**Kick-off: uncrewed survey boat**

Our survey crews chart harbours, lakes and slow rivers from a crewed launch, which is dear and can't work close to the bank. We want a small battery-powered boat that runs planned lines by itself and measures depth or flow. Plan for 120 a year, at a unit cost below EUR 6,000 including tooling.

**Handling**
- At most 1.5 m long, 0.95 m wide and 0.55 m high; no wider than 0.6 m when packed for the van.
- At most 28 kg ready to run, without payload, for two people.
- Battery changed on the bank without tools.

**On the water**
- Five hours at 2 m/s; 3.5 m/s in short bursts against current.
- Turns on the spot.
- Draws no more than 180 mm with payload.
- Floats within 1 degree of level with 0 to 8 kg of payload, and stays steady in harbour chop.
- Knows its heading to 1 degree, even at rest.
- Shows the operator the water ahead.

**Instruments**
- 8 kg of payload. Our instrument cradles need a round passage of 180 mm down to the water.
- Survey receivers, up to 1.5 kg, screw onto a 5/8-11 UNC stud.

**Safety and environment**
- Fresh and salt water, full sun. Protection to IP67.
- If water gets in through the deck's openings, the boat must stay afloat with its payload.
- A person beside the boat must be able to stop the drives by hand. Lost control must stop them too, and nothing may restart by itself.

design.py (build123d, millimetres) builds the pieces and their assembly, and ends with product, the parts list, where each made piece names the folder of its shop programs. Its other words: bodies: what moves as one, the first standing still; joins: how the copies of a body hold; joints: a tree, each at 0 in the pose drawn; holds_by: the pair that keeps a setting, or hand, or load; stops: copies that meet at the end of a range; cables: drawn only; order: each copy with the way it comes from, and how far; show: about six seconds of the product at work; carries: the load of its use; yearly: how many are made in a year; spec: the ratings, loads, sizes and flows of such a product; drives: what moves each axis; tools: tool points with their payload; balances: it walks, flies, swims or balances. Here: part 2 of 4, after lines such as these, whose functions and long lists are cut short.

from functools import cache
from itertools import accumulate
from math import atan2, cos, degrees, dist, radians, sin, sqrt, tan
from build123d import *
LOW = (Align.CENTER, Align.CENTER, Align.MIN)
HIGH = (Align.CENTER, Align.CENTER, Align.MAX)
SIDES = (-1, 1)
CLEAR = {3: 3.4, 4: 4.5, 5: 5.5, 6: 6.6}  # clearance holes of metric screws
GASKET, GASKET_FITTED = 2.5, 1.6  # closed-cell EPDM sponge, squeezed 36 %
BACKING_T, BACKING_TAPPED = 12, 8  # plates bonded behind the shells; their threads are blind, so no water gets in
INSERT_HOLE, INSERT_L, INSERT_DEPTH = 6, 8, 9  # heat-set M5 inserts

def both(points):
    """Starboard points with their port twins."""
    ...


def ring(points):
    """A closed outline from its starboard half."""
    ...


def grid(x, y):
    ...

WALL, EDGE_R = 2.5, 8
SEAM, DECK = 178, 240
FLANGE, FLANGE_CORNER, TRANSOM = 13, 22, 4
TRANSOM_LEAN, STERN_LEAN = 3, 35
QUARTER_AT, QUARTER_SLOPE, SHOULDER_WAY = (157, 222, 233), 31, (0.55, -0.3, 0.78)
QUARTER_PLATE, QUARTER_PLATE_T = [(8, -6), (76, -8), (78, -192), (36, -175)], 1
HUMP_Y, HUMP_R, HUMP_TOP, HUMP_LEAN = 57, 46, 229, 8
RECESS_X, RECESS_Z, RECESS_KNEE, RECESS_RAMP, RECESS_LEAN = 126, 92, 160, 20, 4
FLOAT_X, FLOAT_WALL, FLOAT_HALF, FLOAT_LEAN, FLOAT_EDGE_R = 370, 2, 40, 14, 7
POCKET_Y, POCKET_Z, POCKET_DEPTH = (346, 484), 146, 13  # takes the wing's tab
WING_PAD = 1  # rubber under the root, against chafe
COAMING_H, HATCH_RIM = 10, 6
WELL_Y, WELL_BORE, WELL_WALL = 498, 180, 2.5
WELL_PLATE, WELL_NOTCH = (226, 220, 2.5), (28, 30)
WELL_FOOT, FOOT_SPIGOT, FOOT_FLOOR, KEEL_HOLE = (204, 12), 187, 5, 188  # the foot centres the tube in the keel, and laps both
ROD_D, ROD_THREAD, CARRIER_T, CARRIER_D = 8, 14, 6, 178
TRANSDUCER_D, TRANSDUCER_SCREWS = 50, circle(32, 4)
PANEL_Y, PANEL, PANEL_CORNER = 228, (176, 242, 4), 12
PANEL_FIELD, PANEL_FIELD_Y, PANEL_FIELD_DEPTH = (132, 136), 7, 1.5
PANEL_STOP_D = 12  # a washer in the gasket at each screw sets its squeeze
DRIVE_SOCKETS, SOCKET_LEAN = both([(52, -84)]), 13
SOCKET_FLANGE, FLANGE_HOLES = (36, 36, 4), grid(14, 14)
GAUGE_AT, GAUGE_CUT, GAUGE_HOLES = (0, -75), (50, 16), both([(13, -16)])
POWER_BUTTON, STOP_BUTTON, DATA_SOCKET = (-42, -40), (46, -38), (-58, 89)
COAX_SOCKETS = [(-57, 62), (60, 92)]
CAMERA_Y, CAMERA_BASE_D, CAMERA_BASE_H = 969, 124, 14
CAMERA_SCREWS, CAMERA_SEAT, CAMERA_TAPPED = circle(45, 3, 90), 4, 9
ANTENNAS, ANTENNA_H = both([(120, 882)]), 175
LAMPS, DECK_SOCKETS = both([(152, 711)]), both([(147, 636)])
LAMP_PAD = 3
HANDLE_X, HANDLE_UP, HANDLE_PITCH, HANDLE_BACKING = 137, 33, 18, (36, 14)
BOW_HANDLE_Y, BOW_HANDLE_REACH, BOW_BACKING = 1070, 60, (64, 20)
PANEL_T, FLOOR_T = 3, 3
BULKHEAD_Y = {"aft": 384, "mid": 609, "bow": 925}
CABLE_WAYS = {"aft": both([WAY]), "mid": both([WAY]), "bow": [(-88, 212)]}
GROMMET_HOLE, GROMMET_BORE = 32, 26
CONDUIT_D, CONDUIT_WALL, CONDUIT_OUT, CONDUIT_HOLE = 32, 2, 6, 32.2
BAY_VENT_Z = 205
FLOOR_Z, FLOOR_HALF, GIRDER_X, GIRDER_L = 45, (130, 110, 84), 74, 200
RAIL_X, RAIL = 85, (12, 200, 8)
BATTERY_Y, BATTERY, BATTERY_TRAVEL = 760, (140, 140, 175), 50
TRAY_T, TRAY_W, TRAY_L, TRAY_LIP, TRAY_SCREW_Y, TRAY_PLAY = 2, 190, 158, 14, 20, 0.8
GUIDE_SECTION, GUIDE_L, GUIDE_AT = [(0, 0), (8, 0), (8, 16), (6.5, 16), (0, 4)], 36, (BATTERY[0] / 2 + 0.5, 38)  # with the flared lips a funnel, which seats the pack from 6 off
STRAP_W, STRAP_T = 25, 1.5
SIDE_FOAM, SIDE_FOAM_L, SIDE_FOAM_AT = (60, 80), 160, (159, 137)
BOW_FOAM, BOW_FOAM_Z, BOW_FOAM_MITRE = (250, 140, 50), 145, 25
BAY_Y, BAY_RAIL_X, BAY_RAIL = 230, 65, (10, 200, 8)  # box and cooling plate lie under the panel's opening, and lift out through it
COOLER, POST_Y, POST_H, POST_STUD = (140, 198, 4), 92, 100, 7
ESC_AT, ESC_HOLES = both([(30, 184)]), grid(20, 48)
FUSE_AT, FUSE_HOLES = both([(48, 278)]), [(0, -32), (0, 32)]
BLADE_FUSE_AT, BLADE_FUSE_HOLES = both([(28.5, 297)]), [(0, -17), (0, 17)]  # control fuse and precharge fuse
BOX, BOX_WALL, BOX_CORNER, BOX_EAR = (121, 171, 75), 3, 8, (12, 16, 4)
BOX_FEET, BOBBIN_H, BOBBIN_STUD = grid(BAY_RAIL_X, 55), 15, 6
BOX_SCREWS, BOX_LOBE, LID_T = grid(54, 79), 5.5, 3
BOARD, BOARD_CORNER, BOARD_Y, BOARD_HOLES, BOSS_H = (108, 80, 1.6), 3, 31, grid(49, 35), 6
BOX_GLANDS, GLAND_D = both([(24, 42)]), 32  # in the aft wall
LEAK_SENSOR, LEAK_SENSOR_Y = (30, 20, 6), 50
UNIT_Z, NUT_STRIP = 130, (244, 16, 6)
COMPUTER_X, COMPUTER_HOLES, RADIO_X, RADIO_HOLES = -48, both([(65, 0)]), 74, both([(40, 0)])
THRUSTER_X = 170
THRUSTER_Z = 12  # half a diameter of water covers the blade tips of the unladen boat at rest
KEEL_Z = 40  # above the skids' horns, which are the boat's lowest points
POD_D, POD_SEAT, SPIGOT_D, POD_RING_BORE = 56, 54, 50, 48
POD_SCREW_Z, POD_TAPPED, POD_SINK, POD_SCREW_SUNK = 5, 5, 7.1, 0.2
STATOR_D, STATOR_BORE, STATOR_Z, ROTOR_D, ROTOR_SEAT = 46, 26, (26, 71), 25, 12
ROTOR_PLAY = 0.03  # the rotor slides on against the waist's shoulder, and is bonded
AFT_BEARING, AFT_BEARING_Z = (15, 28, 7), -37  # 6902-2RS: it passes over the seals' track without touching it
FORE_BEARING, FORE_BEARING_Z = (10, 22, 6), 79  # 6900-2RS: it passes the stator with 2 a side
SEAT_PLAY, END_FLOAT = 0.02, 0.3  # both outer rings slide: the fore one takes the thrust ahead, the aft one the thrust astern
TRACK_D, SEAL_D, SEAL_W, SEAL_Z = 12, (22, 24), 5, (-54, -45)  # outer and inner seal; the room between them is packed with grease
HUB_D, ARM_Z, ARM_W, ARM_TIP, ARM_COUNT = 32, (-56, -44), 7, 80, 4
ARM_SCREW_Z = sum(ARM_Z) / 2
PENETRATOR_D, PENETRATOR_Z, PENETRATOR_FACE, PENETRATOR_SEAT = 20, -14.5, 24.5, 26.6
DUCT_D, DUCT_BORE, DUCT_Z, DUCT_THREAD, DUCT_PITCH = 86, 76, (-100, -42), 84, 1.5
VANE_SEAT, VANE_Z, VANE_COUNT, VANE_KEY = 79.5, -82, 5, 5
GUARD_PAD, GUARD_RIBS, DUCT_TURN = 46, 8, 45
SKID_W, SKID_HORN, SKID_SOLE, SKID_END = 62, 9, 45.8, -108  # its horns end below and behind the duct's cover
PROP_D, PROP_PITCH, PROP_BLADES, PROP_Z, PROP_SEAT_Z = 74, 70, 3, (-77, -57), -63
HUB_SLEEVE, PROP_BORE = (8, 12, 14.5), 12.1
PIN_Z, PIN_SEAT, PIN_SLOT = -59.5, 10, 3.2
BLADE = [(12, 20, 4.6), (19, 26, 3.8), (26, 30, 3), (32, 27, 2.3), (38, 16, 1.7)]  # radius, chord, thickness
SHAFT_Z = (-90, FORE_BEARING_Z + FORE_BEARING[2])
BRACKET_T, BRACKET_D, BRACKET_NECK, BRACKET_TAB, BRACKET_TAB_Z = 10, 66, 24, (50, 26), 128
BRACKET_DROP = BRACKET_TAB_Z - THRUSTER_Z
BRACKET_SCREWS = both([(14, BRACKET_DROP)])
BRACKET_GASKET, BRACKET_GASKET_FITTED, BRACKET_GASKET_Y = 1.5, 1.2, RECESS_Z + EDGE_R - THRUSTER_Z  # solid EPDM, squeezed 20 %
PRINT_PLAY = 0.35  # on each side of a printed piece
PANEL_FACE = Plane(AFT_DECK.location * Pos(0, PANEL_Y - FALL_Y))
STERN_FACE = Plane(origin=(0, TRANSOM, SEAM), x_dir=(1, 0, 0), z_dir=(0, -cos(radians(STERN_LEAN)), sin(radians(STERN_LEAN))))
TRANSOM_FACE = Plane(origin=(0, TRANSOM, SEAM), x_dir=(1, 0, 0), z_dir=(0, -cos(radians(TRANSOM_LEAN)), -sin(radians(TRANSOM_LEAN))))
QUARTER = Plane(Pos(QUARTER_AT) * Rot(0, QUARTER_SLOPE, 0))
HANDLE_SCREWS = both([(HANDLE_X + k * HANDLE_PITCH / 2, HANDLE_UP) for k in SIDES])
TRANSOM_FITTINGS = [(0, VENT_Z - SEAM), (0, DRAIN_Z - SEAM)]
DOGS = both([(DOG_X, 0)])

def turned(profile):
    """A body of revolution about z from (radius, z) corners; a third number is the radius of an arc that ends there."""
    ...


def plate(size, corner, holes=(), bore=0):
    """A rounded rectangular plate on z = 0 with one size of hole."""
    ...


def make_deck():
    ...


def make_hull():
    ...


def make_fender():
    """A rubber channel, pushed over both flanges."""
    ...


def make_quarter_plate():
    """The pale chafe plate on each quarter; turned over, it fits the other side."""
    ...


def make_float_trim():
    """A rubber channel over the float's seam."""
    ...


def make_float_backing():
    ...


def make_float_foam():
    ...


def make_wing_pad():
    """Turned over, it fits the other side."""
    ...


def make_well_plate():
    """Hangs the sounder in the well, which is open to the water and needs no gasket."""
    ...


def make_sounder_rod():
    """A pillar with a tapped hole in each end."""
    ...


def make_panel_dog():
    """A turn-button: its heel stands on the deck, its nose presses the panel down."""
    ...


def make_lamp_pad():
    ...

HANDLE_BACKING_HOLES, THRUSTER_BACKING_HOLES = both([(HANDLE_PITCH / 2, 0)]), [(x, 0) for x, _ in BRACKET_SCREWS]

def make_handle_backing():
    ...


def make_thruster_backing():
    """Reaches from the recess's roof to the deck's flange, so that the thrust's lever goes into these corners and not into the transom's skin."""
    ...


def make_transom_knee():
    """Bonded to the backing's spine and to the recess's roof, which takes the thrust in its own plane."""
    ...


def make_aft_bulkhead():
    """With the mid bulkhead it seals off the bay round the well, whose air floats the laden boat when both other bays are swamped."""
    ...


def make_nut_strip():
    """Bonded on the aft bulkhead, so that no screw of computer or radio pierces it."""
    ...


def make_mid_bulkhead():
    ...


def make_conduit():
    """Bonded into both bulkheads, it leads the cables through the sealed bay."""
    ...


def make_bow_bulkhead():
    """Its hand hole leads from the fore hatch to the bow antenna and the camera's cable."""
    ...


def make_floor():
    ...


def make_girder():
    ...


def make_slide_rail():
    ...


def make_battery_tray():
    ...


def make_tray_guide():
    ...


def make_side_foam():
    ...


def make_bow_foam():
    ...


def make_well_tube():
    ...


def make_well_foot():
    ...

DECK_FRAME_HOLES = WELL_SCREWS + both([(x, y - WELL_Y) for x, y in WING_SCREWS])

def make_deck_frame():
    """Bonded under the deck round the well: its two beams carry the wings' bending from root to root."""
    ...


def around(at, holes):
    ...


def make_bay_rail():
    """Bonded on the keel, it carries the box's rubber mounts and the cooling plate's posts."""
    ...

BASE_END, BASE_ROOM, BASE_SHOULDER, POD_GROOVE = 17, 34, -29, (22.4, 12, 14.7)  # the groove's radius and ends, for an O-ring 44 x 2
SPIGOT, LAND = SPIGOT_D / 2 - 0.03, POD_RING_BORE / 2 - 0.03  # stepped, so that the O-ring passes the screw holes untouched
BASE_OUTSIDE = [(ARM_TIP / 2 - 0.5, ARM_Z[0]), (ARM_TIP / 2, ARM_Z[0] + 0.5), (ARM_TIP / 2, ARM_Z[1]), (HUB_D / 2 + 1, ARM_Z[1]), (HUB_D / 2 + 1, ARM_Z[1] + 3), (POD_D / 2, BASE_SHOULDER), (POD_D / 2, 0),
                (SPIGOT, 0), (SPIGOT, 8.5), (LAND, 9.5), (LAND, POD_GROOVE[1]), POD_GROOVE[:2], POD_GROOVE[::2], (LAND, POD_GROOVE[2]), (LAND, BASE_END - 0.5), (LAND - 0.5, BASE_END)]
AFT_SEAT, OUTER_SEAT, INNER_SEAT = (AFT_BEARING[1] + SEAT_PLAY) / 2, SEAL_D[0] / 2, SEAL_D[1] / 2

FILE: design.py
BASE_INSIDE = [(BASE_ROOM / 2 + 0.5, BASE_END), (BASE_ROOM / 2, BASE_END - 0.5), (BASE_ROOM / 2, BASE_SHOULDER), (AFT_SEAT + 0.5, BASE_SHOULDER), (AFT_SEAT, BASE_SHOULDER - 0.5), (AFT_SEAT, AFT_BEARING_Z),
               (INNER_SEAT + 0.6, AFT_BEARING_Z), (INNER_SEAT, AFT_BEARING_Z - 1.5), (INNER_SEAT, SEAL_Z[1]), (OUTER_SEAT + 0.4, SEAL_Z[1]), (OUTER_SEAT, SEAL_Z[1] - 1), (OUTER_SEAT, SEAL_Z[0]),
               (TRACK_D / 2 + 1, SEAL_Z[0]), (TRACK_D / 2 + 1, ARM_Z[0])]
ARM_TAPPED, ARM_FILLET = 8, 3.5


def arm_outline():
    with BuildSketch() as arms:
        Circle(HUB_D / 2 + 1)
        with PolarLocations(0, ARM_COUNT // 2, 45, 180):
            Rectangle(ARM_TIP + 20, ARM_W)
        fillet(arms.vertices().filter_by(lambda v: Vector(v).length < HUB_D), ARM_FILLET)
    return arms.sketch


def make_motor_base():
    """Carries the aft bearing and both shaft seals; its four arms hold the duct."""
    with BuildPart() as base:
        add(turned(BASE_OUTSIDE + BASE_INSIDE))
        with BuildSketch(Plane.XY.offset(ARM_Z[0])):
            Circle(ARM_TIP)
            add(arm_outline(), mode=Mode.SUBTRACT)
        extrude(amount=ARM_Z[1] - ARM_Z[0], mode=Mode.SUBTRACT)
        with Locations(*arm_ends(ARM_TIP / 2)):
            Hole(3 / 2, ARM_TAPPED)
            Hole(2.5 / 2, ARM_TAPPED + 2)
        with Locations(*pod_screws(SPIGOT, 0)):
            Hole(3 / 2, POD_TAPPED)
            Hole(2.5 / 2, POD_TAPPED + 0.8)
        with Locations(Pos(0, PENETRATOR_FACE, PENETRATOR_Z) * Rot(-90, 0, 0)):
            Cylinder(PENETRATOR_SEAT / 2, 5, align=LOW, mode=Mode.SUBTRACT)
            Hole(PENETRATOR_D / 2, 12)
    return base.part


def arm_ends(radius):
    """Places on the four arms' lines, with z pointing outward."""
    return [Rot(0, 0, 45 + 360 * k / ARM_COUNT) * Pos(radius, 0, ARM_SCREW_Z) * Rot(0, 90, 0) for k in range(ARM_COUNT)]


def pod_screws(radius, start=45):
    """Places of the four screws that pin bracket, can and base together, with z pointing outward."""
    return [Rot(0, 0, start + 90 * k) * Pos(radius, 0, POD_SCREW_Z) * Rot(0, 90, 0) for k in range(4)]


CAN_SHOULDER, CAN_TIP, CAN_FLOOR, CAN_HOLE = 72, 107, 87, 3.2
ANODE_R, ANODE_H, ANODE_STUD, ANODE_TAPPED = 11.2, 16, 7, 9
FORE_SEAT, SEAT_END = (FORE_BEARING[1] + SEAT_PLAY) / 2, SHAFT_Z[1] + END_FLOAT
CAN_OUTSIDE = [(POD_SEAT / 2 - 0.5, 0), (POD_SEAT / 2, 0.5), (POD_SEAT / 2, BRACKET_T + 0.2), (POD_D / 2, BRACKET_T + 0.2), (POD_D / 2, CAN_SHOULDER), (ANODE_R, CAN_TIP, -45), (0, CAN_TIP)]
CAN_INSIDE = [(0, CAN_FLOOR), (9, CAN_FLOOR), (9, SEAT_END), (FORE_SEAT, SEAT_END), (FORE_SEAT, FORE_BEARING_Z + 0.5), (FORE_SEAT + 0.5, FORE_BEARING_Z), (21, FORE_BEARING_Z), (21, STATOR_Z[1]),
              (STATOR_D / 2, STATOR_Z[1]), (STATOR_D / 2, 19), (POD_RING_BORE / 2, 17.5), (POD_RING_BORE / 2, 11.2), (SPIGOT_D / 2, 9.2), (SPIGOT_D / 2, 1.2), (SPIGOT_D / 2 + 0.5, 0)]


def make_motor_can():
    """The streamlined housing of the stator and the fore bearing; the water cools it. It slides on without turning, so the leads aren't twisted."""
    with BuildPart() as can:
        add(turned(CAN_OUTSIDE + CAN_INSIDE))
        with Locations(*pod_screws(POD_SEAT / 2)):
            Hole(CAN_HOLE / 2, 4)
        with Locations((0, 0, CAN_TIP)):  # for the anode
            Hole(5 / 2, ANODE_TAPPED)
            Hole(4.2 / 2, ANODE_TAPPED + 3)
    return can.part


COLLAR_D, COLLAR_Z = 18, (AFT_BEARING_Z + AFT_BEARING[2], -27)
WAIST_D, SHAFT_THREAD_END = 14, -76
AFT_JOURNAL, FORE_JOURNAL, ROTOR_JOURNAL = AFT_BEARING[0] / 2 + 0.003, FORE_BEARING[0] / 2 + 0.003, (ROTOR_SEAT - ROTOR_PLAY) / 2  # radii: k5 for the bearings, a slip fit for the rotor
SHAFT_TAIL = [(3.2, SHAFT_Z[0]), (4, SHAFT_Z[0] + 0.8), (4, SHAFT_THREAD_END), (3.15, SHAFT_THREAD_END), (3.15, SHAFT_THREAD_END + 2.5), (3.98, SHAFT_THREAD_END + 2.5), (3.98, PROP_SEAT_Z),
              (PIN_SEAT / 2, PROP_SEAT_Z), (PIN_SEAT / 2, PROP_Z[1] + 0.5)]
SHAFT_TRACK = [(TRACK_D / 2, SEAL_Z[0]), (TRACK_D / 2, AFT_BEARING_Z - 1)]
SHAFT_JOURNAL = [(AFT_JOURNAL - 0.4, AFT_BEARING_Z - 1), (AFT_JOURNAL, AFT_BEARING_Z), (AFT_JOURNAL, COLLAR_Z[0])]
SHAFT_MIDDLE = [(COLLAR_D / 2, COLLAR_Z[0]), (COLLAR_D / 2, COLLAR_Z[1]), (WAIST_D / 2, COLLAR_Z[1]), (WAIST_D / 2, STATOR_Z[0])]
SHAFT_NOSE = [(ROTOR_JOURNAL, STATOR_Z[0]), (ROTOR_JOURNAL, FORE_BEARING_Z - 1), (ROTOR_JOURNAL - 0.3, FORE_BEARING_Z), (FORE_JOURNAL, FORE_BEARING_Z), (FORE_JOURNAL, SHAFT_Z[1] - 0.5), (FORE_JOURNAL - 0.5, SHAFT_Z[1])]


def make_shaft():
    """Stepped, so that neither the pin's hole nor the bearing touches lips or track. The track is ground and hard chromed."""
    with BuildPart() as shaft:
        add(turned([(0, SHAFT_Z[0]), *SHAFT_TAIL, *SHAFT_TRACK, *SHAFT_JOURNAL, *SHAFT_MIDDLE, *SHAFT_NOSE, (0, SHAFT_Z[1])]))
        with Locations(Pos(0, 0, PIN_Z) * Rot(0, 90, 0)):
            Hole(3 / 2)
    return shaft.part


def make_lead_guard():
    """A fixed spool round the shaft: the phase leads lie outside it, and its flanges keep them from bearing and rotor."""
    foot, bore, waist, head = BASE_ROOM / 2 - PRINT_PLAY, WAIST_D / 2 + 1, WAIST_D / 2 + 2.5, STATOR_BORE / 2 + 0.7
    over_collar, top = (COLLAR_D / 2 + 1, COLLAR_Z[1] + 1), STATOR_Z[0] - 1.5
    return turned([(over_collar[0], BASE_SHOULDER), (foot - 0.5, BASE_SHOULDER), (foot, BASE_SHOULDER + 0.5), (foot, BASE_SHOULDER + 5), (waist, BASE_SHOULDER + 5), (waist, top - 3),
                   (head, top - 3), (head, top - 0.5), (head - 0.5, top), (bore, top), (bore, over_collar[1]), over_collar])


def make_hub_sleeve():
    """Bonded in the propeller. The nut clamps it against the shaft's shoulder, so that no nylon is squeezed."""
    bore, outside, long = HUB_SLEEVE
    with BuildPart() as part:
        Cylinder(outside / 2, long, align=LOW)
        chamfer(part.edges().group_by(Axis.Z)[-1], 0.5)
        Hole(bore / 2)
    return part.part


def propeller(hand):
    """hand 1 is right-handed. The sides of the hub's slot take the torque from the shaft's drive pin; its floor is clear of the pin."""
    middle = sum(PROP_Z) / 2
    with BuildPart(mode=Mode.PRIVATE) as blade:
        for radius, chord, thick in BLADE:
            with BuildSketch(Plane.YZ.offset(radius)):
                with Locations((0, middle)):
                    Ellipse(chord / 2, thick / 2, rotation=hand * Vector(2 * 3.1416 * radius, PROP_PITCH).get_angle(Vector(1, 0)))
        loft()
        with Locations((0, 0, middle)):
            Cylinder(PROP_D / 2, 40, mode=Mode.INTERSECT)
    with BuildPart() as prop:
        with Locations((0, 0, PROP_Z[0])):
            Cylinder(HUB_D / 2, PROP_Z[1] - PROP_Z[0], align=LOW)
        with PolarLocations(0, PROP_BLADES, 90):
            add(blade.part)
        Hole(PIN_SEAT / 2 + PRINT_PLAY)
        with BuildSketch(Plane.XY.offset(PROP_SEAT_Z)):
            Circle(PROP_BORE / 2)
        extrude(amount=PROP_Z[0] - PROP_SEAT_Z, mode=Mode.SUBTRACT)
        with BuildSketch(Plane.XY.offset(PIN_Z - 2)):
            Rectangle(20 + 2 * PRINT_PLAY, PIN_SLOT)
        extrude(amount=10, mode=Mode.SUBTRACT)
    return prop.part


def make_port_propeller():
    return propeller(-1)


def make_starboard_propeller():
    return propeller(1)


DUCT_OUTSIDE = [(DUCT_THREAD / 2 - 1, DUCT_Z[0]), (DUCT_THREAD / 2, DUCT_Z[0] + 1), (DUCT_THREAD / 2, DUCT_Z[0] + 6.5), (DUCT_THREAD / 2 - 1.1, DUCT_Z[0] + 6.5), (DUCT_THREAD / 2 - 1.1, DUCT_Z[0] + 9),
                (DUCT_D / 2, DUCT_Z[0] + 9), (DUCT_D / 2, DUCT_Z[1] - 0.5), (DUCT_D / 2 - 0.5, DUCT_Z[1])]
DUCT_INSIDE = [(ARM_TIP / 2 + 1.5, DUCT_Z[1]), (ARM_TIP / 2 + 0.05, DUCT_Z[1] - 2.5), (ARM_TIP / 2 + 0.05, ARM_Z[0]), (DUCT_BORE / 2, ARM_Z[0]), (DUCT_BORE / 2, VANE_Z), (VANE_SEAT / 2, VANE_Z), (VANE_SEAT / 2, DUCT_Z[0])]
KEY_DEPTH = 2.5


def make_duct():
    with BuildPart() as duct:
        add(turned(DUCT_OUTSIDE + DUCT_INSIDE))
        with Locations(*arm_ends(DUCT_D / 2)):
            Hole(CLEAR[3] / 2, 5)
        with Locations((0, -DUCT_BORE / 2 - 3, DUCT_Z[0])):  # keys the vane ring
            Box(VANE_KEY, 8, KEY_DEPTH, align=LOW, mode=Mode.SUBTRACT)
    return duct.part


VANE_END = DUCT_Z[0] - 0.5
TAIL_PROFILE = [(10.5, PROP_Z[0] - 1.5), (HUB_D / 2, PROP_Z[0] - 1.5), (HUB_D / 2, -88), (4, -112, 32), (0, -113, 9), (0, -110), (2, -109), (10.5, -94)]


def make_vane_ring():
    """Guide vanes that take the swirl out of the jet, round a tail cone that covers the nut."""
    with BuildPart() as vanes:
        with Locations((0, 0, VANE_END)):
            Cylinder(VANE_SEAT / 2 - PRINT_PLAY, VANE_Z - VANE_END, align=LOW)
            Cylinder(DUCT_BORE / 2, VANE_Z - VANE_END, align=LOW, mode=Mode.SUBTRACT)
        with BuildSketch(Plane.XY.offset(VANE_END)):
            with Locations((0, -DUCT_BORE / 2 - 1.6)):
                Rectangle(VANE_KEY - 2 * PRINT_PLAY, 2.2)
        extrude(amount=KEY_DEPTH)
        for k in range(VANE_COUNT):
            with BuildSketch(Plane(Rot(0, 0, 90 + 360 * k / VANE_COUNT) * Plane.YZ.offset(11.5).location)):
                with Locations((0, VANE_Z - 8)):
                    SlotOverall(14, 2.4, rotation=90)
            extrude(amount=DUCT_BORE / 2 - 11)
        add(turned(TAIL_PROFILE))
    return vanes.part


COVER_D, COVER_Z = 89, (DUCT_Z[0] - 6, DUCT_Z[0] + 8.5)
COVER_OUTSIDE = [(DUCT_BORE / 2 + 2, COVER_Z[0]), (COVER_D / 2, COVER_Z[0] + 4), (COVER_D / 2, COVER_Z[1] - 0.5), (COVER_D / 2 - 0.5, COVER_Z[1])]
COVER_INSIDE = [(DUCT_THREAD / 2 + 0.5, COVER_Z[1]), (DUCT_THREAD / 2, COVER_Z[1] - 0.5), (DUCT_THREAD / 2, VANE_END + 2.5), (DUCT_THREAD / 2 + 0.3, VANE_END + 2.5), (DUCT_THREAD / 2 + 0.3, VANE_END), (DUCT_BORE / 2, VANE_END), (DUCT_BORE / 2, COVER_Z[0])]


def make_duct_cover():
    """Of acetal, so that its thread can't seize on the duct."""
    return turned(COVER_OUTSIDE + COVER_INSIDE)


def skid(lip):
    """A shoe under the duct, toward -y, whose two horns pass the cover and take the ground when the boat is set ashore."""
    start, heel, clear, reach = ARM_SCREW_Z - 4, COVER_Z[1] + 1.5, COVER_D / 2 + 0.5, SKID_W
    with BuildPart() as shoe:
        with BuildSketch(Plane.XY.offset(SKID_END)):
            with Locations((0, -SKID_SOLE)):
                RectangleRounded(SKID_W, SKID_SOLE, 3, align=(Align.CENTER, Align.MIN))
        extrude(amount=start - SKID_END)
        add(turned([(lip, start), (lip + 2, start), (reach, start - 30), (reach, SKID_END), (clear, SKID_END), (clear, heel), (lip, heel)]), mode=Mode.INTERSECT)
        with Locations((0, 0, heel)):
            Box(SKID_W - 2 * SKID_HORN, 2 * reach, heel - SKID_END, align=HIGH, mode=Mode.SUBTRACT)
    return shoe.part


def make_weed_guard():
    """Swept ribs before the duct's mouth, off which weed slides, and the duct's skid."""
    lip, tip = DUCT_D / 2 + PRINT_PLAY, POD_D / 2 + 0.4
    with BuildPart() as guard:
        add(Rot(0, 0, -DUCT_TURN) * skid(lip))
        add(turned([(lip, ARM_SCREW_Z - 5), (lip + 2, ARM_SCREW_Z - 5), (lip + 2, DUCT_Z[1] + 1), (lip, DUCT_Z[1] + 3, -2), (lip - 2, DUCT_Z[1] + 3), (lip - 2, DUCT_Z[1]), (lip, DUCT_Z[1])]))
        for k in range(GUARD_RIBS):
            with BuildSketch(Plane(Rot(0, 0, 360 * (k + 0.5) / GUARD_RIBS) * Plane.XZ.location)):
                Polygon((lip + 1, DUCT_Z[1] + 1), (lip + 1, DUCT_Z[1] + 2.5), (tip, BASE_SHOULDER + 1), (tip, BASE_SHOULDER - 3), (lip - 2, DUCT_Z[1] + 1), align=None)
            extrude(amount=1.25, both=True)
        with Locations(*arm_ends(GUARD_PAD)):
            Cylinder(4, 2, align=HIGH)
            Hole(CLEAR[3] / 2, 5)
    return guard.part


def bracket_outline():
    with BuildSketch() as outline:
        Circle(BRACKET_D / 2)
        with Locations((0, BRACKET_DROP)):
            Rectangle(*BRACKET_TAB)
        Rectangle(BRACKET_NECK, BRACKET_DROP, align=(Align.CENTER, Align.MIN))
        fillet(outline.vertices().filter_by(lambda v: v.Y > 1), 6)
    return outline.sketch


def make_thruster_bracket():
    """A collar round the pod, on a neck that holds it well under water, with a tab for two screws on the transom."""
    with BuildPart() as bracket:
        extrude(bracket_outline(), amount=BRACKET_T)
        Hole(POD_SEAT / 2 + 0.02)
        chamfer(bracket.edges().filter_by(GeomType.CIRCLE).filter_by(lambda e: abs(e.radius - POD_SEAT / 2) < 0.1), 0.5)
        with Locations(*BRACKET_SCREWS):
            Hole(CLEAR[6] / 2)
        with Locations(*pod_screws(BRACKET_D / 2)):
            CounterSinkHole(CLEAR[3] / 2, POD_SINK / 2, 8, counter_sink_angle=90)
    return bracket.part


def make_bracket_gasket():
    """Seals round the transom's two screw holes, and gives the bracket's neck its bed."""
    with BuildPart() as gasket:
        with BuildSketch():
            add(bracket_outline())
            split(bisect_by=Plane.XZ.offset(-BRACKET_GASKET_Y), keep=Keep.BOTTOM)
            with Locations(*BRACKET_SCREWS):
                Circle(CLEAR[6] / 2, mode=Mode.SUBTRACT)
        extrude(amount=BRACKET_GASKET)
    return gasket.part


# ---------------------------------------------------------------- bought parts
KEY = {3: 2.5, 4: 3, 5: 4, 6: 5, 8: 6}


def socket_screw(d, length):
    """ISO 4762"""
    head = {4: 7, 5: 8.5, 6: 10, 8: 13}[d] / 2
    with BuildPart() as screw:
        add(turned([(0, -length), (d / 2 - 0.5, -length), (d / 2, 0.5 - length), (d / 2, 0), (head, 0), (head, d - 0.4), (head - 0.4, d), (0, d)]))
        with BuildSketch(Plane.XY.offset(d)):
            RegularPolygon(KEY[d] / 2, 6, major_radius=False)
        extrude(amount=-d / 2, mode=Mode.SUBTRACT)
    return screw.part


def button_screw(d, length):
    """ISO 7380"""
    head, high = 0.95 * d, 0.55 * d
    with BuildPart() as screw:
        add(turned([(0, -length), (d / 2 - 0.4, -length), (d / 2, 0.4 - length), (d / 2, 0), (head, 0), (head, 0.3), (0.4 * d, high, -d), (0, high)]))
        with BuildSketch(Plane.XY.offset(high)):
            RegularPolygon(KEY[d] * 0.4, 6, major_radius=False)
        extrude(amount=-0.35 * d, mode=Mode.SUBTRACT)
    return screw.part


def sunk_screw(d, length):
    """ISO 10642"""
    with BuildPart() as screw:
        add(turned([(0, -length), (d / 2 - 0.5, -length), (d / 2, 0.5 - length), (d / 2, -0.62 * d), (1.12 * d, 0), (0, 0)]))
        with BuildSketch():
            RegularPolygon(KEY[d] * 0.4, 6, major_radius=False)
        extrude(amount=-0.4 * d, mode=Mode.SUBTRACT)
    return screw.part


def sleeve(bore, outside, z0, z1):
    return turned([(bore / 2, z0), (outside / 2, z0), (outside / 2, z1), (bore / 2, z1)])


def o_ring(bore, cord):
    with BuildPart() as part:
        Torus((bore + cord) / 2, cord / 2)
    return part.part


def nut(d, across, high):
    with BuildPart() as part:
        with BuildSketch():
            RegularPolygon(across / 2, 6, major_radius=False)
            Circle(d / 2, mode=Mode.SUBTRACT)
        extrude(amount=high)
    return part.part


def knob(length, d=20):
    """A fluted thumb screw, M5."""
    with BuildPart() as part:
        add(turned([(0, -length), (2, -length), (2.5, 0.5 - length), (2.5, 0), (6, 0), (6, 5), (d / 2, 7), (d / 2, 12), (d / 2 - 2, 14), (0, 14)]))
        with PolarLocations(d / 2 + 1, 8):
            Cylinder(2.4, 20, align=LOW, mode=Mode.SUBTRACT)
    return part.part


def flutes(radius, count, z0, z1):
    """What a grip's flutes take away, 0.6 deep."""
    with BuildPart() as cutter:
        with Locations((0, 0, z0)):
            with PolarLocations(radius + 0.6, count):
                Cylinder(1.2, z1 - z0, align=LOW)
    return cutter.part


def make_wing_screw():
    """A knurled thumb screw, M5, so that the floats come off for transport."""
    with BuildPart() as screw:
        add(turned([(0, -12), (2, -12), (2.5, -11.5), (2.5, 0), (5, 0), (5, 6), (8, 7.5), (8, 11), (7.5, 11.5), (0, 11.5)]))
        add(flutes(8, 16, 6, 12), mode=Mode.SUBTRACT)
    return screw.part


def block(size, corner=3, edge=1.5):
    """The case of an electronic unit, standing on z = 0."""
    with BuildPart() as case:
        add(plate(size, corner))
        fillet(case.edges().group_by(Axis.Z)[-1], edge)
    return case.part


def footed(size, foot, holes, studs=(), fins=0):
    """A unit on a 3 mm foot with screw holes, with its terminals on top, each under an insulating cap."""
    with BuildPart() as unit:
        add([plate((*foot, 3), 3, holes, CLEAR[4]), block(size, min(size[:2]) / 2 - 0.5 if size[0] == size[1] else 3)])
        if fins:
            with Locations((0, 0, size[2] - 5)):
                with GridLocations(6, 1, fins, 1):
                    Box(3, size[1] - 40, 6, align=LOW, mode=Mode.SUBTRACT)
        with Locations(*[(*at, size[2]) for at in studs]):
            Cylinder(5, STUD_TALL, align=LOW)
    return unit.part


def eared_case(size, holes, ports):
    """A sealed unit with a screw ear at each end of its back (z = 0) and a row of sockets on one edge."""
    with BuildPart() as unit:
        add([block(size, 6, 3), plate((size[0] + 20, 20, 3), 3, holes, CLEAR[4])])
        with Locations(*[Pos(x, size[1] / 2 - 1, size[2] / 2) * Rot(-90, 0, 0) for x in ports]):
            Cylinder(5, PORT_H + 1, align=LOW)
    return unit.part


STUD_TALL, PORT_H = 10, 6
ESC, ESC_FOOT, ESC_STUDS = (56, 82, 26), (56, 106), [(-15, 31), (15, 31)]
ESC_PLUS, ESC_MINUS = 0, 1  # both controllers are the same unit and face the same way, so each has its plus terminal to port
ESC_LEAD_ARCH = 23  # how far the starboard plus lead rises above its terminal
FUSE, FUSE_FOOT, FUSE_STUDS = (22, 54, 22), (22, 76), [(0, -17), (0, 17)]
BLADE_FUSE, BLADE_FUSE_FOOT, BLADE_FUSE_STUDS = (14, 24, 16), (14, 44), [(0, -6.5), (0, 6.5)]
CONTACTOR, CONTACTOR_FOOT, CONTACTOR_STUDS = (40, 40, 46), (18, 64), [(0, -10), (0, 10)]
BUS, BUS_FOOT, BUS_STUDS = (30, 22, 22), (52, 22), [(-8, 0), (8, 0)]
COMPUTER, COMPUTER_PORTS = (120, 76, 34), (-45, -27, -9, 9, 27, 45)
RADIO, RADIO_PORTS = (70, 56, 22), (-20, 0, 20)
AUTOPILOT, RECEIVER, BOX_UNITS = (44, 72, 16), (44, 71, 14), [(24, -46), (-24, -46)]
PUCK_D, PUCK_H, BOW_PUCK_Y = 56, 18, 1040
BAIL = (14, 112, 38)  # the pack's handle
SOCKET_AT, POLE_PITCH, POLE_D, PLUG = Pos(32, -40, BATTERY[2]), 18, 8, (46, 36, 20)  # on top of the pack, right under the hatch
POLES = [SOCKET_AT * Pos(0, k * POLE_PITCH / 2) for k in SIDES]  # plus and minus


def plug_outline(grow=0.0):
    """Two cut corners polarise the plug."""
    with BuildSketch() as outline:
        Rectangle(14 + 2 * grow, 32 + 2 * grow)
        chamfer(outline.vertices().group_by(Axis.Y)[0], 3)
    return outline.sketch

def make_battery():
    with BuildPart() as pack:
        add(plate(BATTERY, 12))
        fillet(pack.edges().filter_by(Plane.XY), 4)
        with BuildSketch(Plane.XY.offset(BATTERY[2] - 16)):  # the lid's seam
            Rectangle(*BATTERY[:2])
            RectangleRounded(BATTERY[0] - 2, BATTERY[1] - 2, 11, mode=Mode.SUBTRACT)
        extrude(amount=1.5, mode=Mode.SUBTRACT)
        with BuildSketch(Plane.YZ):
            with Locations((0, BATTERY[2])):
                RectangleRounded(BAIL[1], 2 * BAIL[2], 16)
                RectangleRounded(BAIL[1] - 20, 2 * BAIL[2] - 20, 6, mode=Mode.SUBTRACT)
        extrude(amount=BAIL[0] / 2, both=True)
        extrude(SOCKET_AT * plug_outline(0.1), amount=-6, mode=Mode.SUBTRACT)
        with Locations(*POLES):
            Hole(POLE_D / 2, 21)
    return pack.part


@cache
def make_plug_contact():
    """A sprung bullet, with its cable's barrel at right angles to it."""
    r, middle = POLE_D / 2, PLUG[2] / 2
    with BuildPart() as contact:
        add(turned([(0, -20), (r - 1, -20), (r + 0.02, -19), (r + 0.02, -6), (r, -6), (r, middle + r + 1), (0, middle + r + 1)]))
        with Locations(Pos(0, 0, middle) * Rot(0, 90, 0)):
            Cylinder(r - 0.5, PLUG[0] / 2, align=LOW)
    return contact.part


def make_battery_plug():
    with BuildPart() as plug:
        add(block(PLUG, 5, 2))
        extrude(plug_outline(), amount=-6)
        with Locations(*[(0, k * POLE_PITCH / 2) for k in SIDES]):
            add(make_plug_contact(), mode=Mode.SUBTRACT)
    return plug.part


def make_strap():
    with BuildPart() as strap:
        with BuildSketch(Plane.XZ):
            with Locations((0, (BATTERY[2] - TRAY_T) / 2)):
                RectangleRounded(BATTERY[0] + 2 * STRAP_T, BATTERY[2] + TRAY_T + 2 * STRAP_T, 0.5 + STRAP_T)
                RectangleRounded(BATTERY[0], BATTERY[2] + TRAY_T, 0.5, mode=Mode.SUBTRACT)
        extrude(amount=STRAP_W / 2, both=True)
        with Locations((-BATTERY[0] / 4, 0, BATTERY[2] + STRAP_T / 2)):
            add(block((40, STRAP_W + 6, 9)))
    return strap.part


TRANSDUCER_TOP = 40


def make_transducer():
    with BuildPart() as unit:
        add(turned([(0, -CARRIER_T), (TRANSDUCER_D / 2, -CARRIER_T), (TRANSDUCER_D / 2, 24), (10, 30), (6, 30), (6, TRANSDUCER_TOP), (0, TRANSDUCER_TOP)]))
        with BuildSketch():
            RectangleRounded(58, 58, 7, rotation=45)
            with Locations(*TRANSDUCER_SCREWS):
                Circle(CLEAR[3] / 2, mode=Mode.SUBTRACT)
        extrude(amount=4)
    return unit.part


CAMERA_H, BALL_Z, BALL_R, DOME_R = 22, 31, 27, 33


def make_camera_body():
    with BuildPart() as body:
        add(turned([(0, -CAMERA_BASE_H), (6, -CAMERA_BASE_H), (6, 0), (52, 0), (52, 8), (40, CAMERA_H, -20), (BALL_R + 2, CAMERA_H), (BALL_R + 2, 14), (8, 3), (6.1, 3), (6.1, 1), (0, 1)]))
        with Locations(*[(*at, CAMERA_H) for at in CAMERA_SCREWS]):
            CounterBoreHole(CLEAR[4] / 2, 8.2 / 2, CAMERA_H - CAMERA_SEAT, CAMERA_H + 1)
    return body.part


def make_camera_ball():
    with BuildPart() as ball:
        with Locations((0, 0, BALL_Z)):
            Sphere(BALL_R)
        with Locations((0, 0, 1)):
            Cylinder(6, 10, align=LOW)
        with Locations(Pos(0, BALL_R - 5, BALL_Z + 4) * Rot(-90, 0, 0)):  # the lens
            Cylinder(10, 10, align=LOW, mode=Mode.SUBTRACT)
    return ball.part


def make_camera_dome():
    return turned([(DOME_R - 2, CAMERA_H), (DOME_R, CAMERA_H), (DOME_R, BALL_Z), (0, BALL_Z + DOME_R, -DOME_R), (0, BALL_Z + DOME_R - 2), (DOME_R - 2, BALL_Z, DOME_R - 2)])


def ring_groove(d, cord):
    """Outline of the groove under a flange, round its shank."""
    return [(d / 2, 0.75 * cord), (d / 2 + 1.35 * cord, 0.75 * cord), (d / 2 + 1.35 * cord, 0)]


def through_deck(d, below, top, cord=1.5):
    """A panel part: its threaded shank points down from z = 0, and top is its outline from the flange up."""
    return turned([(0, -below), (d / 2 - 0.5, -below), (d / 2, 0.5 - below), *ring_groove(d, cord), *top])


SHANK, ANTENNA_SEAT, PLUG_SEAT, PLUG_H, PLUG_BOOT = 13, 24, 3, 30, (18, 19)


def make_antenna_socket():
    with BuildPart() as socket:
        add(through_deck(16, SHANK, [(11, 0), (11, 2.5), (7, 2.5), (7, 9), (8.5, 10), (8.5, ANTENNA_SEAT), (8, ANTENNA_SEAT), (8, ANTENNA_SEAT + 11), (0, ANTENNA_SEAT + 11)]))
        add(flutes(8.5, 16, 12, ANTENNA_SEAT - 3), mode=Mode.SUBTRACT)
        add(Pos(0, 0, 2.5) * nut(12, 17, 4))
    return socket.part


def antenna(d):
    top = ANTENNA_H - ANTENNA_SEAT
    return turned([(8, 0), (9.5, 0), (9.5, 16), (7.5, 17), (7.5, 22), (d / 2, 24), (d / 2, top - 10), (d / 2 + 0.4, top - 10), (d / 2 + 0.4, top - 1), (d / 2 - 0.6, top), (0, top), (0, 12), (8, 12)])


def make_lamp():
    return through_deck(12, SHANK + LAMP_PAD, [(15, 0), (15, 4), (14, 4), (14, 15), (8, 22, -7), (0, 23, -30)])


def make_signal_socket():
    return through_deck(16, SHANK, [(12.5, 0), (12.5, PLUG_SEAT), (9, PLUG_SEAT), (9, 11), (0, 11)])


def make_signal_plug():
    """An elbow plug; its cable leaves along x."""
    with BuildPart() as plug:
        add(turned([(9, 0), (13, 0), (13, 11), (11, 13), (10, 13), (10, PLUG_H - 5), (5, PLUG_H, -5), (0, PLUG_H), (0, 9), (9, 9)]))
        with Locations(Pos(0, 0, PLUG_BOOT[1]) * Rot(0, 90, 0)):
            Cylinder(5.5, PLUG_BOOT[0], align=LOW)
    return plug.part


def make_coax_socket():
    return through_deck(6.35, 9, [(5, 0), (5, 2), (4, 2), (4, 12), (2.5, 13), (0, 13)], cord=1)


DRIVE_SEAT, DRIVE_BODY, DRIVE_CAP = 15, 30, 19
DRIVE_THREAD, CAP_THREAD, RING_Z = 26, 20, (-9, 4)
SOCKET_AXIS = Pos(0, 0, SOCKET_FLANGE[2]) * Rot(0, SOCKET_LEAN, 0)


def make_drive_socket():
    with BuildPart() as socket:
        add(SOCKET_AXIS * turned([(0, -6), (DRIVE_THREAD / 2, -6), (DRIVE_THREAD / 2, DRIVE_SEAT), (10, DRIVE_SEAT), (10, 5), (0, 5)]))
        split(bisect_by=Plane.XY.offset(2), keep=Keep.TOP)
        add([through_deck(22, SHANK, [(16, 0), (16, 3), (0, 3)]), plate(SOCKET_FLANGE, 4, [(0, 0)], 30)])
        add(Pos(0, 0, 3) * turned([(12, 0), (16, 0), (16, 1), (12, 1)]))
        with Locations(*FLANGE_HOLES):
            Hole(CLEAR[3] / 2)
    return socket.part


def make_drive_plug():
    return turned([(0, -9), (9.9, -9), (9.9, 0), (12.5, 0), (12.5, 2), (11, 2), (11, RING_Z[1]), (12.5, RING_Z[1]), (12.5, DRIVE_BODY), (CAP_THREAD / 2, DRIVE_BODY), (CAP_THREAD / 2, DRIVE_BODY + 8), (0, DRIVE_BODY + 8)])


def make_plug_ring():
    """The coupling ring, captive on the plug."""
    low, high = RING_Z
    with BuildPart() as part:
        add(turned([(DRIVE_THREAD / 2, low), (15.5, low), (15.5, high - 1.5), (14, high), (11.2, high), (11.2, 2), (DRIVE_THREAD / 2, 2)]))
        add(flutes(15.5, 18, low + 2, high), mode=Mode.SUBTRACT)
    return part.part


def make_plug_cap():
    with BuildPart() as cap:
        add(turned([(CAP_THREAD / 2, 0), (13, 0), (13, 13), (8, DRIVE_CAP, -7), (0, DRIVE_CAP), (0, 9), (CAP_THREAD / 2, 9)]))
        add(flutes(13, 12, 2, DRIVE_CAP), mode=Mode.SUBTRACT)
    return cap.part


BUTTON_DEPTH = 32


def make_power_button():
    return through_deck(22, BUTTON_DEPTH, [(14, 0), (14, 2), (12, 3), (12, 8), (9, 11, -3), (0, 11)])


def make_stop_button():
    return through_deck(22, BUTTON_DEPTH, [(14, 0), (14, 6), (8, 6), (8, 12), (15, 12), (15, 17), (0, 22, -26)])


GAUGE_CASE = (56, 34, 12)


def make_gauge():
    """Its case lies under the panel, and its window stands through it."""
    with BuildPart() as gauge:
        add(block((GAUGE_CUT[0] - 0.4, GAUGE_CUT[1] - 0.4, PANEL[2] + 1), 3.5, 0.8))
        add(Pos(0, -5, -GAUGE_CASE[2]) * plate(GAUGE_CASE, 3))
        with Locations(*GAUGE_HOLES):
            Hole(3 / 2, 6)
    return gauge.part


def make_hull_plug():
    """The outside of the breather and of the drain plug."""
    with BuildPart() as plug:
        add(through_deck(12, 10, [(9, 0), (9, 2), (0, 2)]))
        with BuildSketch(Plane.XY.offset(2)):
            RegularPolygon(7, 6, major_radius=False)
        extrude(amount=5)
    return plug.part


HANDLE_SEAT = 4
HANDLE_LINE = [(122, 33, 6), (100, 27, 14), (72, 5, 27), (40, -16, 35), (0, -24, 37)]  # on the stern face


def make_handle():
    """A kayak's carry handle: a cord with a moulded grip between two screwed ends."""
    with BuildPart() as handle:
        with BuildLine(mode=Mode.PRIVATE) as line:
            Spline(*ring(HANDLE_LINE))
        for part, d in ((line.line.edge(), 9), (line.line.edge().trim(0.3, 0.7), 17)):
            with BuildSketch(Plane(origin=part @ 0, z_dir=part % 0)):
                Circle(d / 2)
            sweep(path=part)
        with Locations(*both([(HANDLE_X - 2, HANDLE_UP)])):
            add(block((44, 24, 12), 7, 3))
        with Locations(*[(*at, 12) for at in HANDLE_SCREWS]):
            CounterBoreHole(CLEAR[5] / 2, 10.5 / 2, 12 - HANDLE_SEAT, 13)
    return handle.part


def make_bow_handle():
    """A kayak's toggle handle: a grip on a cord, which lies low over the stem, below the camera."""
    with BuildPart() as handle:
        add(block((44, 24, 12), 7, 3))
        with Locations(Pos(0, 8, 6) * Rot(-90, 0, 0)):
            Cylinder(9 / 2, BOW_HANDLE_REACH - 8, align=LOW)
        add(Pos(0, BOW_HANDLE_REACH, 6) * Rot(0, 90, 0) * turned([(0, -55), (7, -55), (9, -53), (9, 53), (7, 55), (0, 55)]))
        with Locations(*[(*at, 12) for at in HANDLE_BACKING_HOLES]):
            CounterBoreHole(CLEAR[5] / 2, 10.5 / 2, 12 - HANDLE_SEAT, 13)
    return handle.part


def make_grommet():
    lip, waist, bore = GROMMET_HOLE / 2 + 1.5, GROMMET_HOLE / 2, GROMMET_BORE / 2
    return turned([(bore, -2), (lip, -2), (lip, 0), (waist, 0), (waist, PANEL_T), (lip, PANEL_T), (lip, PANEL_T + 2), (bore, PANEL_T + 2)])


GLAND_H, GLAND_BORE, GLAND_SHANK = 26, 22, 8
BOX_TAPPED, POST_TAPPED = 10, 12
BOSSES = around((0, BOARD_Y), BOARD_HOLES)
BOX_AFT_WALL = Plane.XZ.offset(BOX[1] / 2).location


def box_room():
    with BuildSketch() as room:
        Rectangle(BOX[0] - 2 * BOX_WALL, BOX[1] - 2 * BOX_WALL)
        with Locations(*BOX_SCREWS):
            Circle(BOX_LOBE, mode=Mode.SUBTRACT)
    return room.sketch.faces().sort_by(SortBy.AREA)[-1]


def make_box():
    with BuildPart() as box:
        add(plate(BOX, BOX_CORNER))
        extrude(Pos(0, 0, BOX_WALL) * box_room(), amount=BOX[2], mode=Mode.SUBTRACT)
        with Locations(*BOX_FEET):
            add(plate(BOX_EAR, 1, [(0, 0)], CLEAR[4]))
        with Locations(*[(*at, BOX_WALL + BOSS_H) for at in BOSSES]):
            Cylinder(3.5, BOSS_H, align=HIGH)
            Hole(3 / 2, BOSS_H)
        with Locations(*[(*at, BOX[2]) for at in BOX_SCREWS]):
            Hole(4 / 2, BOX_TAPPED)
        with Locations(*spread(BOX_AFT_WALL, BOX_GLANDS)):
            Hole(GLAND_D / 2 + 0.25, BOX_WALL)
    return box.part


def make_box_gasket():
    with BuildPart() as gasket:
        add(plate((*BOX[:2], GASKET), BOX_CORNER, BOX_SCREWS, CLEAR[4]))
        extrude(box_room(), amount=GASKET, mode=Mode.SUBTRACT)
    return gasket.part


def make_box_gland():
    """Its rubber insert, with a hole for each cable, and its sealing washer aren't drawn"""
    with BuildPart() as gland:
        add(turned([(GLAND_BORE / 2, -GLAND_SHANK), (GLAND_D / 2, -GLAND_SHANK), (GLAND_D / 2, 0), (17.5, 0), (17.5, GLAND_H - 4), (14, GLAND_H), (GLAND_BORE / 2, GLAND_H)]))
        add(nut(GLAND_BORE + 2, 36, 5))
    return gland.part


def make_bobbin():
    return turned([(0, -BOBBIN_STUD), (2, -BOBBIN_STUD), (2, 0), (7.5, 0), (7.5, BOBBIN_H), (2, BOBBIN_H), (2, BOBBIN_H - 6), (0, BOBBIN_H - 6)])


def make_box_post():
    with BuildPart() as post:
        with BuildSketch():
            RegularPolygon(8 / 2, 6, major_radius=False)
        extrude(amount=POST_H)
        Cylinder(5 / 2, POST_STUD, align=HIGH)
        with Locations((0, 0, POST_H)):
            Hole(5 / 2, POST_TAPPED)
    return post.part


def make_puck():
    return turned([(0, 0), (PUCK_D / 2, 0), (PUCK_D / 2, PUCK_H - 4), (PUCK_D / 2 - 4, PUCK_H, -4), (0, PUCK_H)])


END_TURNS = 6


def make_stator():
    """Stack and potted windings, with a lead-in for the rotor."""
    (z0, z1), out, bore = STATOR_Z, STATOR_D / 2 - 0.02, STATOR_BORE / 2
    return turned([(bore, z0), (bore + 1.5, z0 - 1.5), (bore + 1.5, z0 - END_TURNS), (20.5, z0 - END_TURNS), (20.5, z0), (out, z0), (out, z1), (20.5, z1), (20.5, z1 + END_TURNS),
                   (bore + 1.5, z1 + END_TURNS), (bore + 1.5, z1), (bore, z1)])


def shaft_seal(d):
    bore, out = TRACK_D / 2, d / 2
    return turned([(out, 0), (out, SEAL_W), (bore + 0.3, SEAL_W), (bore + 0.3, 2.5), (bore - 0.1, 1.5), (bore + 0.6, 0.5), (bore + 1.6, 0.5), (bore + 1.6, 3.5), (out - 1.5, 3.5), (out - 1.5, 0)])


PENETRATOR_H, PENETRATOR_SHANK, PENETRATOR_BORE = 20, 7, 15


def make_penetrator():
    """The resin that is cast round jacket and cores in its bore isn't drawn"""
    bore, neck = PENETRATOR_BORE / 2, PENETRATOR_D / 2
    with BuildPart() as part:
        add(turned([(bore, -PENETRATOR_SHANK), (neck, -PENETRATOR_SHANK), *ring_groove(PENETRATOR_D, 1.5), (13, 0), (13, 3), (neck, 3), (neck, PENETRATOR_H - 1.5), (neck - 1.5, PENETRATOR_H), (bore, PENETRATOR_H)]))
        add(Pos(0, 0, 11) * nut(PENETRATOR_BORE + 2, 22, 6))
    return part.part


def make_anode():
    """The pod's nose. Bare threads and screws tie can, base, duct, bracket and shaft to it."""
    return turned([(0, -ANODE_STUD), (2, -ANODE_STUD), (2.5, 0.5 - ANODE_STUD), (2.5, 0), (ANODE_R, 0), (4, ANODE_H - 2, -30), (0, ANODE_H, -5)])


# ---------------------------------------------------------------- where things stand
KEEL = Pos(0, 0, KEEL_Z)  # the whole boat, level as it floats; all other places are measured from it
FLIP = Rot(180, 0, 0)
UPRIGHT = Plane.XZ.location  # a flat piece stood across the boat, its thickness sternward
ON_DECK, UNDER_DECK = Pos(0, 0, DECK), Pos(0, 0, DECK - WALL)
WING_SEAT = ON_DECK * Pos(0, 0, WING_PAD)
WELL = Pos(0, WELL_Y)
WELL_TOP = WELL * Pos(0, 0, DECK + WELL_PLATE[2])
HATCH_SEAT = Pos(0, 0, DECK + COAMING_H + HATCH_RIM)
CAMERA = Pos(0, CAMERA_Y, DECK + CAMERA_BASE_H)
PANEL_BACK = PANEL_FACE.location * Pos(0, 0, GASKET_FITTED)
PANEL_TOP, FIELD = PANEL_BACK * Pos(0, 0, PANEL[2]), PANEL_BACK * Pos(0, 0, PANEL[2] - PANEL_FIELD_DEPTH)
STERN, TRANSOM_OUT = STERN_FACE.location, TRANSOM_FACE.location
SOCKETS = [PANEL_TOP * Pos(at) * Rot(0, 0, 90 - 90 * side) for at, side in zip(DRIVE_SOCKETS, SIDES)]
PLUGS = [place * SOCKET_AXIS * Pos(0, 0, DRIVE_SEAT) for place in SOCKETS]
SIGNALS = [ON_DECK * Pos(at) for at in DECK_SOCKETS] + [PANEL_TOP * Pos(DATA_SOCKET)]
ELBOWS = [place * Pos(0, 0, PLUG_SEAT) * Rot(0, 0, turn) for place, turn in zip(SIGNALS, (-80, -140, 165))]
COAXES = [FIELD * Pos(COAX_SOCKETS[0]), PANEL_TOP * Pos(COAX_SOCKETS[1])]
DOG_PLACES = [PANEL_FACE.location * Pos(at) * Rot(0, 0, 90 - 90 * side) for at, side in zip(DOGS, SIDES)]
QUARTERS = [Rot(0, 180, 0) * FLIP * Pos(QUARTER_AT[0], -QUARTER_AT[1], QUARTER_AT[2]) * Rot(0, QUARTER_SLOPE, 0) * Pos(0, 0, QUARTER_PLATE_T) * FLIP, QUARTER.location]
FLOATS = [Plane(origin=(side * FLOAT_X, 0, 0), x_dir=(0, 1, 0), z_dir=(1, 0, 0)).location for side in SIDES]  # z to starboard
FLOATS_TURNED = [place * Rot(0, 180, 0) for place in FLOATS]
POCKET_BACK = POCKET_DEPTH - FLOAT_WALL
PODS = [TRANSOM_OUT * Pos(side * THRUSTER_X, THRUSTER_Z - SEAM, BRACKET_GASKET_FITTED + BRACKET_T) * Rot(0, 180, 0) for side in SIDES]
BASES = [place * Rot(0, 0, -45 * side) for place, side in zip(PODS, SIDES)]  # each cable leaves up and inboard
DUCTS = [place * Rot(0, 0, DUCT_TURN) for place in PODS]
PENETRATORS = [place * Pos(0, PENETRATOR_FACE, PENETRATOR_Z) * Rot(-90, 0, 0) for place in BASES]
TRAY = Pos(0, BATTERY_Y, FLOOR_Z + FLOOR_T + RAIL[2])
PACK = TRAY * Pos(0, 0, TRAY_T)
TRAY_SCREWS = grid(RAIL_X, TRAY_SCREW_Y)
BAY = Pos(0, 0, WALL + BAY_RAIL[2])
COOLER_TOP = BAY * Pos(0, 0, POST_H + COOLER[2])
BOX_FLOOR = BAY * Pos(0, BAY_Y, BOBBIN_H)
BOX_LID = BOX_FLOOR * Pos(0, 0, BOX[2] + GASKET_FITTED)
GLANDS = [BOX_FLOOR * BOX_AFT_WALL * Pos(at) for at in BOX_GLANDS]
BOARD_PLACE = BOX_FLOOR * Pos(0, BOARD_Y, BOX_WALL + BOSS_H)
BULKHEADS = {name: Pos(0, y + PANEL_T) * UPRIGHT for name, y in BULKHEAD_Y.items()}
BAY_VENT = BULKHEADS["aft"] * Pos(0, BAY_VENT_Z, PANEL_T)
STRIP_FACE = BULKHEADS["aft"] * Pos(0, UNIT_Z, PANEL_T + NUT_STRIP[2])
COMPUTER_PLACE, RADIO_PLACE = (STRIP_FACE * Pos(x, 0) for x in (COMPUTER_X, RADIO_X))
KNEE_HEEL = Pos(0, TRANSOM + (SEAM - RECESS_Z - WALL) * tan(radians(TRANSOM_LEAN)) + (WALL + BACKING_T) / cos(radians(TRANSOM_LEAN)), RECESS_Z + WALL)
PUCKS = [Pos(0, HUMP_Y, HUMP_TOP - WALL - PUCK_H), Pos(0, BOW_PUCK_Y, BOW_FOAM_Z + BOW_FOAM[2] / 2)]
NUT_H, THIN_NUT_H = 3, 6
SEATED = Pos(0, 0, 0.5)  # an O-ring in the groove under a flange
SQUEEZE = (GASKET - GASKET_FITTED) / 2


def spread(place, points, z=0):
    return [place * Pos(x, y, z) for x, y in points]


if __name__ == "__main__":
    m3x6, m3x8, m3x10, m3x12, m4x8, m4x12 = (button_screw(*size) for size in ((3, 6), (3, 8), (3, 10), (3, 12), (4, 8), (4, 12)))
    m5x10, m5x12, m5x16, sunk3x12, sunk5x16 = button_screw(5, 10), button_screw(5, 12), button_screw(5, 16), sunk_screw(3, 12), sunk_screw(5, 16)
    cap5x10, cap6x20 = socket_screw(5, 10), socket_screw(6, 20)
    washer5, washer6, insert = sleeve(5.3, 10, 0, 1), sleeve(6.4, PANEL_STOP_D, 0, 1.6), sleeve(5, INSERT_HOLE, -INSERT_L, 0)
    nut6, nut16, nut22, nut32 = (nut(d, across, NUT_H) for d, across in ((6.35, 8), (16, 19), (22, 25), (GLAND_D, 36)))
    nut12 = nut(12, 19, THIN_NUT_H)
    girder, rail, side_foam, rod, post = make_girder(), make_slide_rail(), make_side_foam(), make_sounder_rod(), make_box_post()
    handle_backing, thruster_backing, knee, conduit, bay_rail = make_handle_backing(), make_thruster_backing(), make_transom_knee(), make_conduit(), make_bay_rail()
    float_backing, float_foam, float_trim, wing_pad, wing_screw = make_float_backing(), make_float_foam(), make_float_trim(), make_wing_pad(), make_wing_screw()
    quarter_plate, dog, lamp_pad, lamp, hull_plug = make_quarter_plate(), make_panel_dog(), make_lamp_pad(), make_lamp(), make_hull_plug()
    hatch_knob, dog_knob, antenna_socket, coax_socket = knob(16), knob(20, 22), make_antenna_socket(), make_coax_socket()
    signal_socket, signal_plug, contact = make_signal_socket(), make_signal_plug(), make_plug_contact()
    drive_socket, drive_plug, plug_ring, plug_cap = make_drive_socket(), make_drive_plug(), make_plug_ring(), make_plug_cap()
    gland, bobbin, puck, tray_guide = make_box_gland(), make_bobbin(), make_puck(), make_tray_guide()
    esc, fuse = footed(ESC, ESC_FOOT, ESC_HOLES, ESC_STUDS, fins=8), footed(FUSE, FUSE_FOOT, FUSE_HOLES, FUSE_STUDS)
    blade_fuse = footed(BLADE_FUSE, BLADE_FUSE_FOOT, BLADE_FUSE_HOLES, BLADE_FUSE_STUDS)
    base, can, shaft, duct, vanes, cover = make_motor_base(), make_motor_can(), make_shaft(), make_duct(), make_vane_ring(), make_duct_cover()
    guard, bracket, bracket_gasket, lead_guard, hub_sleeve = make_weed_guard(), make_thruster_bracket(), make_bracket_gasket(), make_lead_guard(), make_hub_sleeve()
    stator, penetrator, anode, outer_seal, inner_seal = make_stator(), make_penetrator(), make_anode(), *map(shaft_seal, SEAL_D)
    rotor, pod_ring, coax_ring = sleeve(ROTOR_SEAT, ROTOR_D, *STATOR_Z), o_ring(44, 2), o_ring(6.5, 1)
    ring12, ring16, ring20, ring22 = (o_ring(bore, 1.5) for bore in (12, 16, 20, 22))
    aft_inner, aft_outer = sleeve(AFT_BEARING[0], 19.2, 0, AFT_BEARING[2]), sleeve(19.8, AFT_BEARING[1], 0, AFT_BEARING[2])
    fore_inner, fore_outer = sleeve(FORE_BEARING[0], 13.8, 0, FORE_BEARING[2]), sleeve(14.4, FORE_BEARING[1], 0, FORE_BEARING[2])
    drive_pin, prop_nut = turned([(0, 0), (1.2, 0), (1.5, 0.3), (1.5, 19.7), (1.2, 20), (0, 20)]), nut(8, 14, 9)

    assembly = Compound(children=[
        Location() * make_hull(),  # Hull-1
        Location() * make_deck(),  # Deck-1
        Pos(0, 0, SEAM) * make_fender(),  # Fender-1
        *[place * quarter_plate for place in QUARTERS],  # Quarter plate
        BULKHEADS["aft"] * make_aft_bulkhead(),  # Aft bulkhead-1
        STRIP_FACE * Pos(0, 0, -NUT_STRIP[2]) * make_nut_strip(),  # Nut strip-1
        BAY_VENT * hull_plug,  # Bay breather-1
        BAY_VENT * SEATED * ring12,  # Bay seal-1
        BAY_VENT * Pos(0, 0, -PANEL_T - THIN_NUT_H) * nut12,  # Bay nut-1
        BULKHEADS["mid"] * make_mid_bulkhead(),  # Mid bulkhead-1
        BULKHEADS["bow"] * make_bow_bulkhead(),  # Bow bulkhead-1
        *[place * conduit for place in spread(BULKHEADS["mid"], CABLE_WAYS["mid"], -CONDUIT_OUT)],  # Conduit
        BULKHEADS["bow"] * Pos(CABLE_WAYS["bow"][0]) * make_grommet(),  # Grommet-1
        *[Pos(side * GIRDER_X - FLOOR_T / 2, BULKHEAD_Y["mid"] + PANEL_T, WALL) * Plane.YZ.location * girder for side in SIDES],  # Girder
        Pos(0, 0, FLOOR_Z) * make_floor(),  # Floor-1
        *[Pos(side * SIDE_FOAM_AT[0], BULKHEAD_Y["aft"] - SIDE_FOAM_L, SIDE_FOAM_AT[1]) * side_foam for side in SIDES],  # Side foam
        Pos(0, BULKHEAD_Y["bow"] + PANEL_T, BOW_FOAM_Z) * make_bow_foam(),  # Bow foam-1
        *[place * hull_plug for place in spread(TRANSOM_OUT, TRANSOM_FITTINGS[:1])],  # Breather
        *[place * hull_plug for place in spread(TRANSOM_OUT, TRANSOM_FITTINGS[1:])],  # Drain plug
        *[place * SEATED * ring12 for place in spread(TRANSOM_OUT, TRANSOM_FITTINGS)],  # Transom seal
        *[place * nut12 for place in spread(TRANSOM_OUT, TRANSOM_FITTINGS, -WALL - THIN_NUT_H)],  # Transom nut
        Pos(0, LEAK_SENSOR_Y, WALL) * block(LEAK_SENSOR),  # Leak sensor-1

        *[Pos(side * RAIL_X, BATTERY_Y, FLOOR_Z + FLOOR_T) * rail for side in SIDES],  # Slide rail
        TRAY * make_battery_tray(),  # Battery tray-1
        *[PACK * Pos(x, y) * Rot(0, 0, 180 * (x < 0)) * UPRIGHT * tray_guide for x, y in grid(*GUIDE_AT)],  # Tray guide
        *[place * washer5 for place in spread(TRAY, TRAY_SCREWS, TRAY_T)],  # Tray washer
        *[place * cap5x10 for place in spread(TRAY, TRAY_SCREWS, TRAY_T + 1)],  # Tray screw
        PACK * make_battery(),  # Battery-1
        PACK * make_strap(),  # Battery strap-1
        PACK * SOCKET_AT * make_battery_plug(),  # Battery plug-1
        *[PACK * pole * contact for pole in POLES],  # Plug contact

        WELL * Pos(0, 0, FOOT_FLOOR) * make_well_tube(),  # Well tube-1
        WELL * make_well_foot(),  # Well foot-1
        WELL * UNDER_DECK * Pos(0, 0, -BACKING_T) * make_deck_frame(),  # Deck frame-1
        *[place * insert for place in spread(WELL * UNDER_DECK, DECK_FRAME_HOLES)],  # Deck insert
        WELL_TOP * Pos(0, 0, -WELL_PLATE[2]) * make_well_plate(),  # Well plate-1
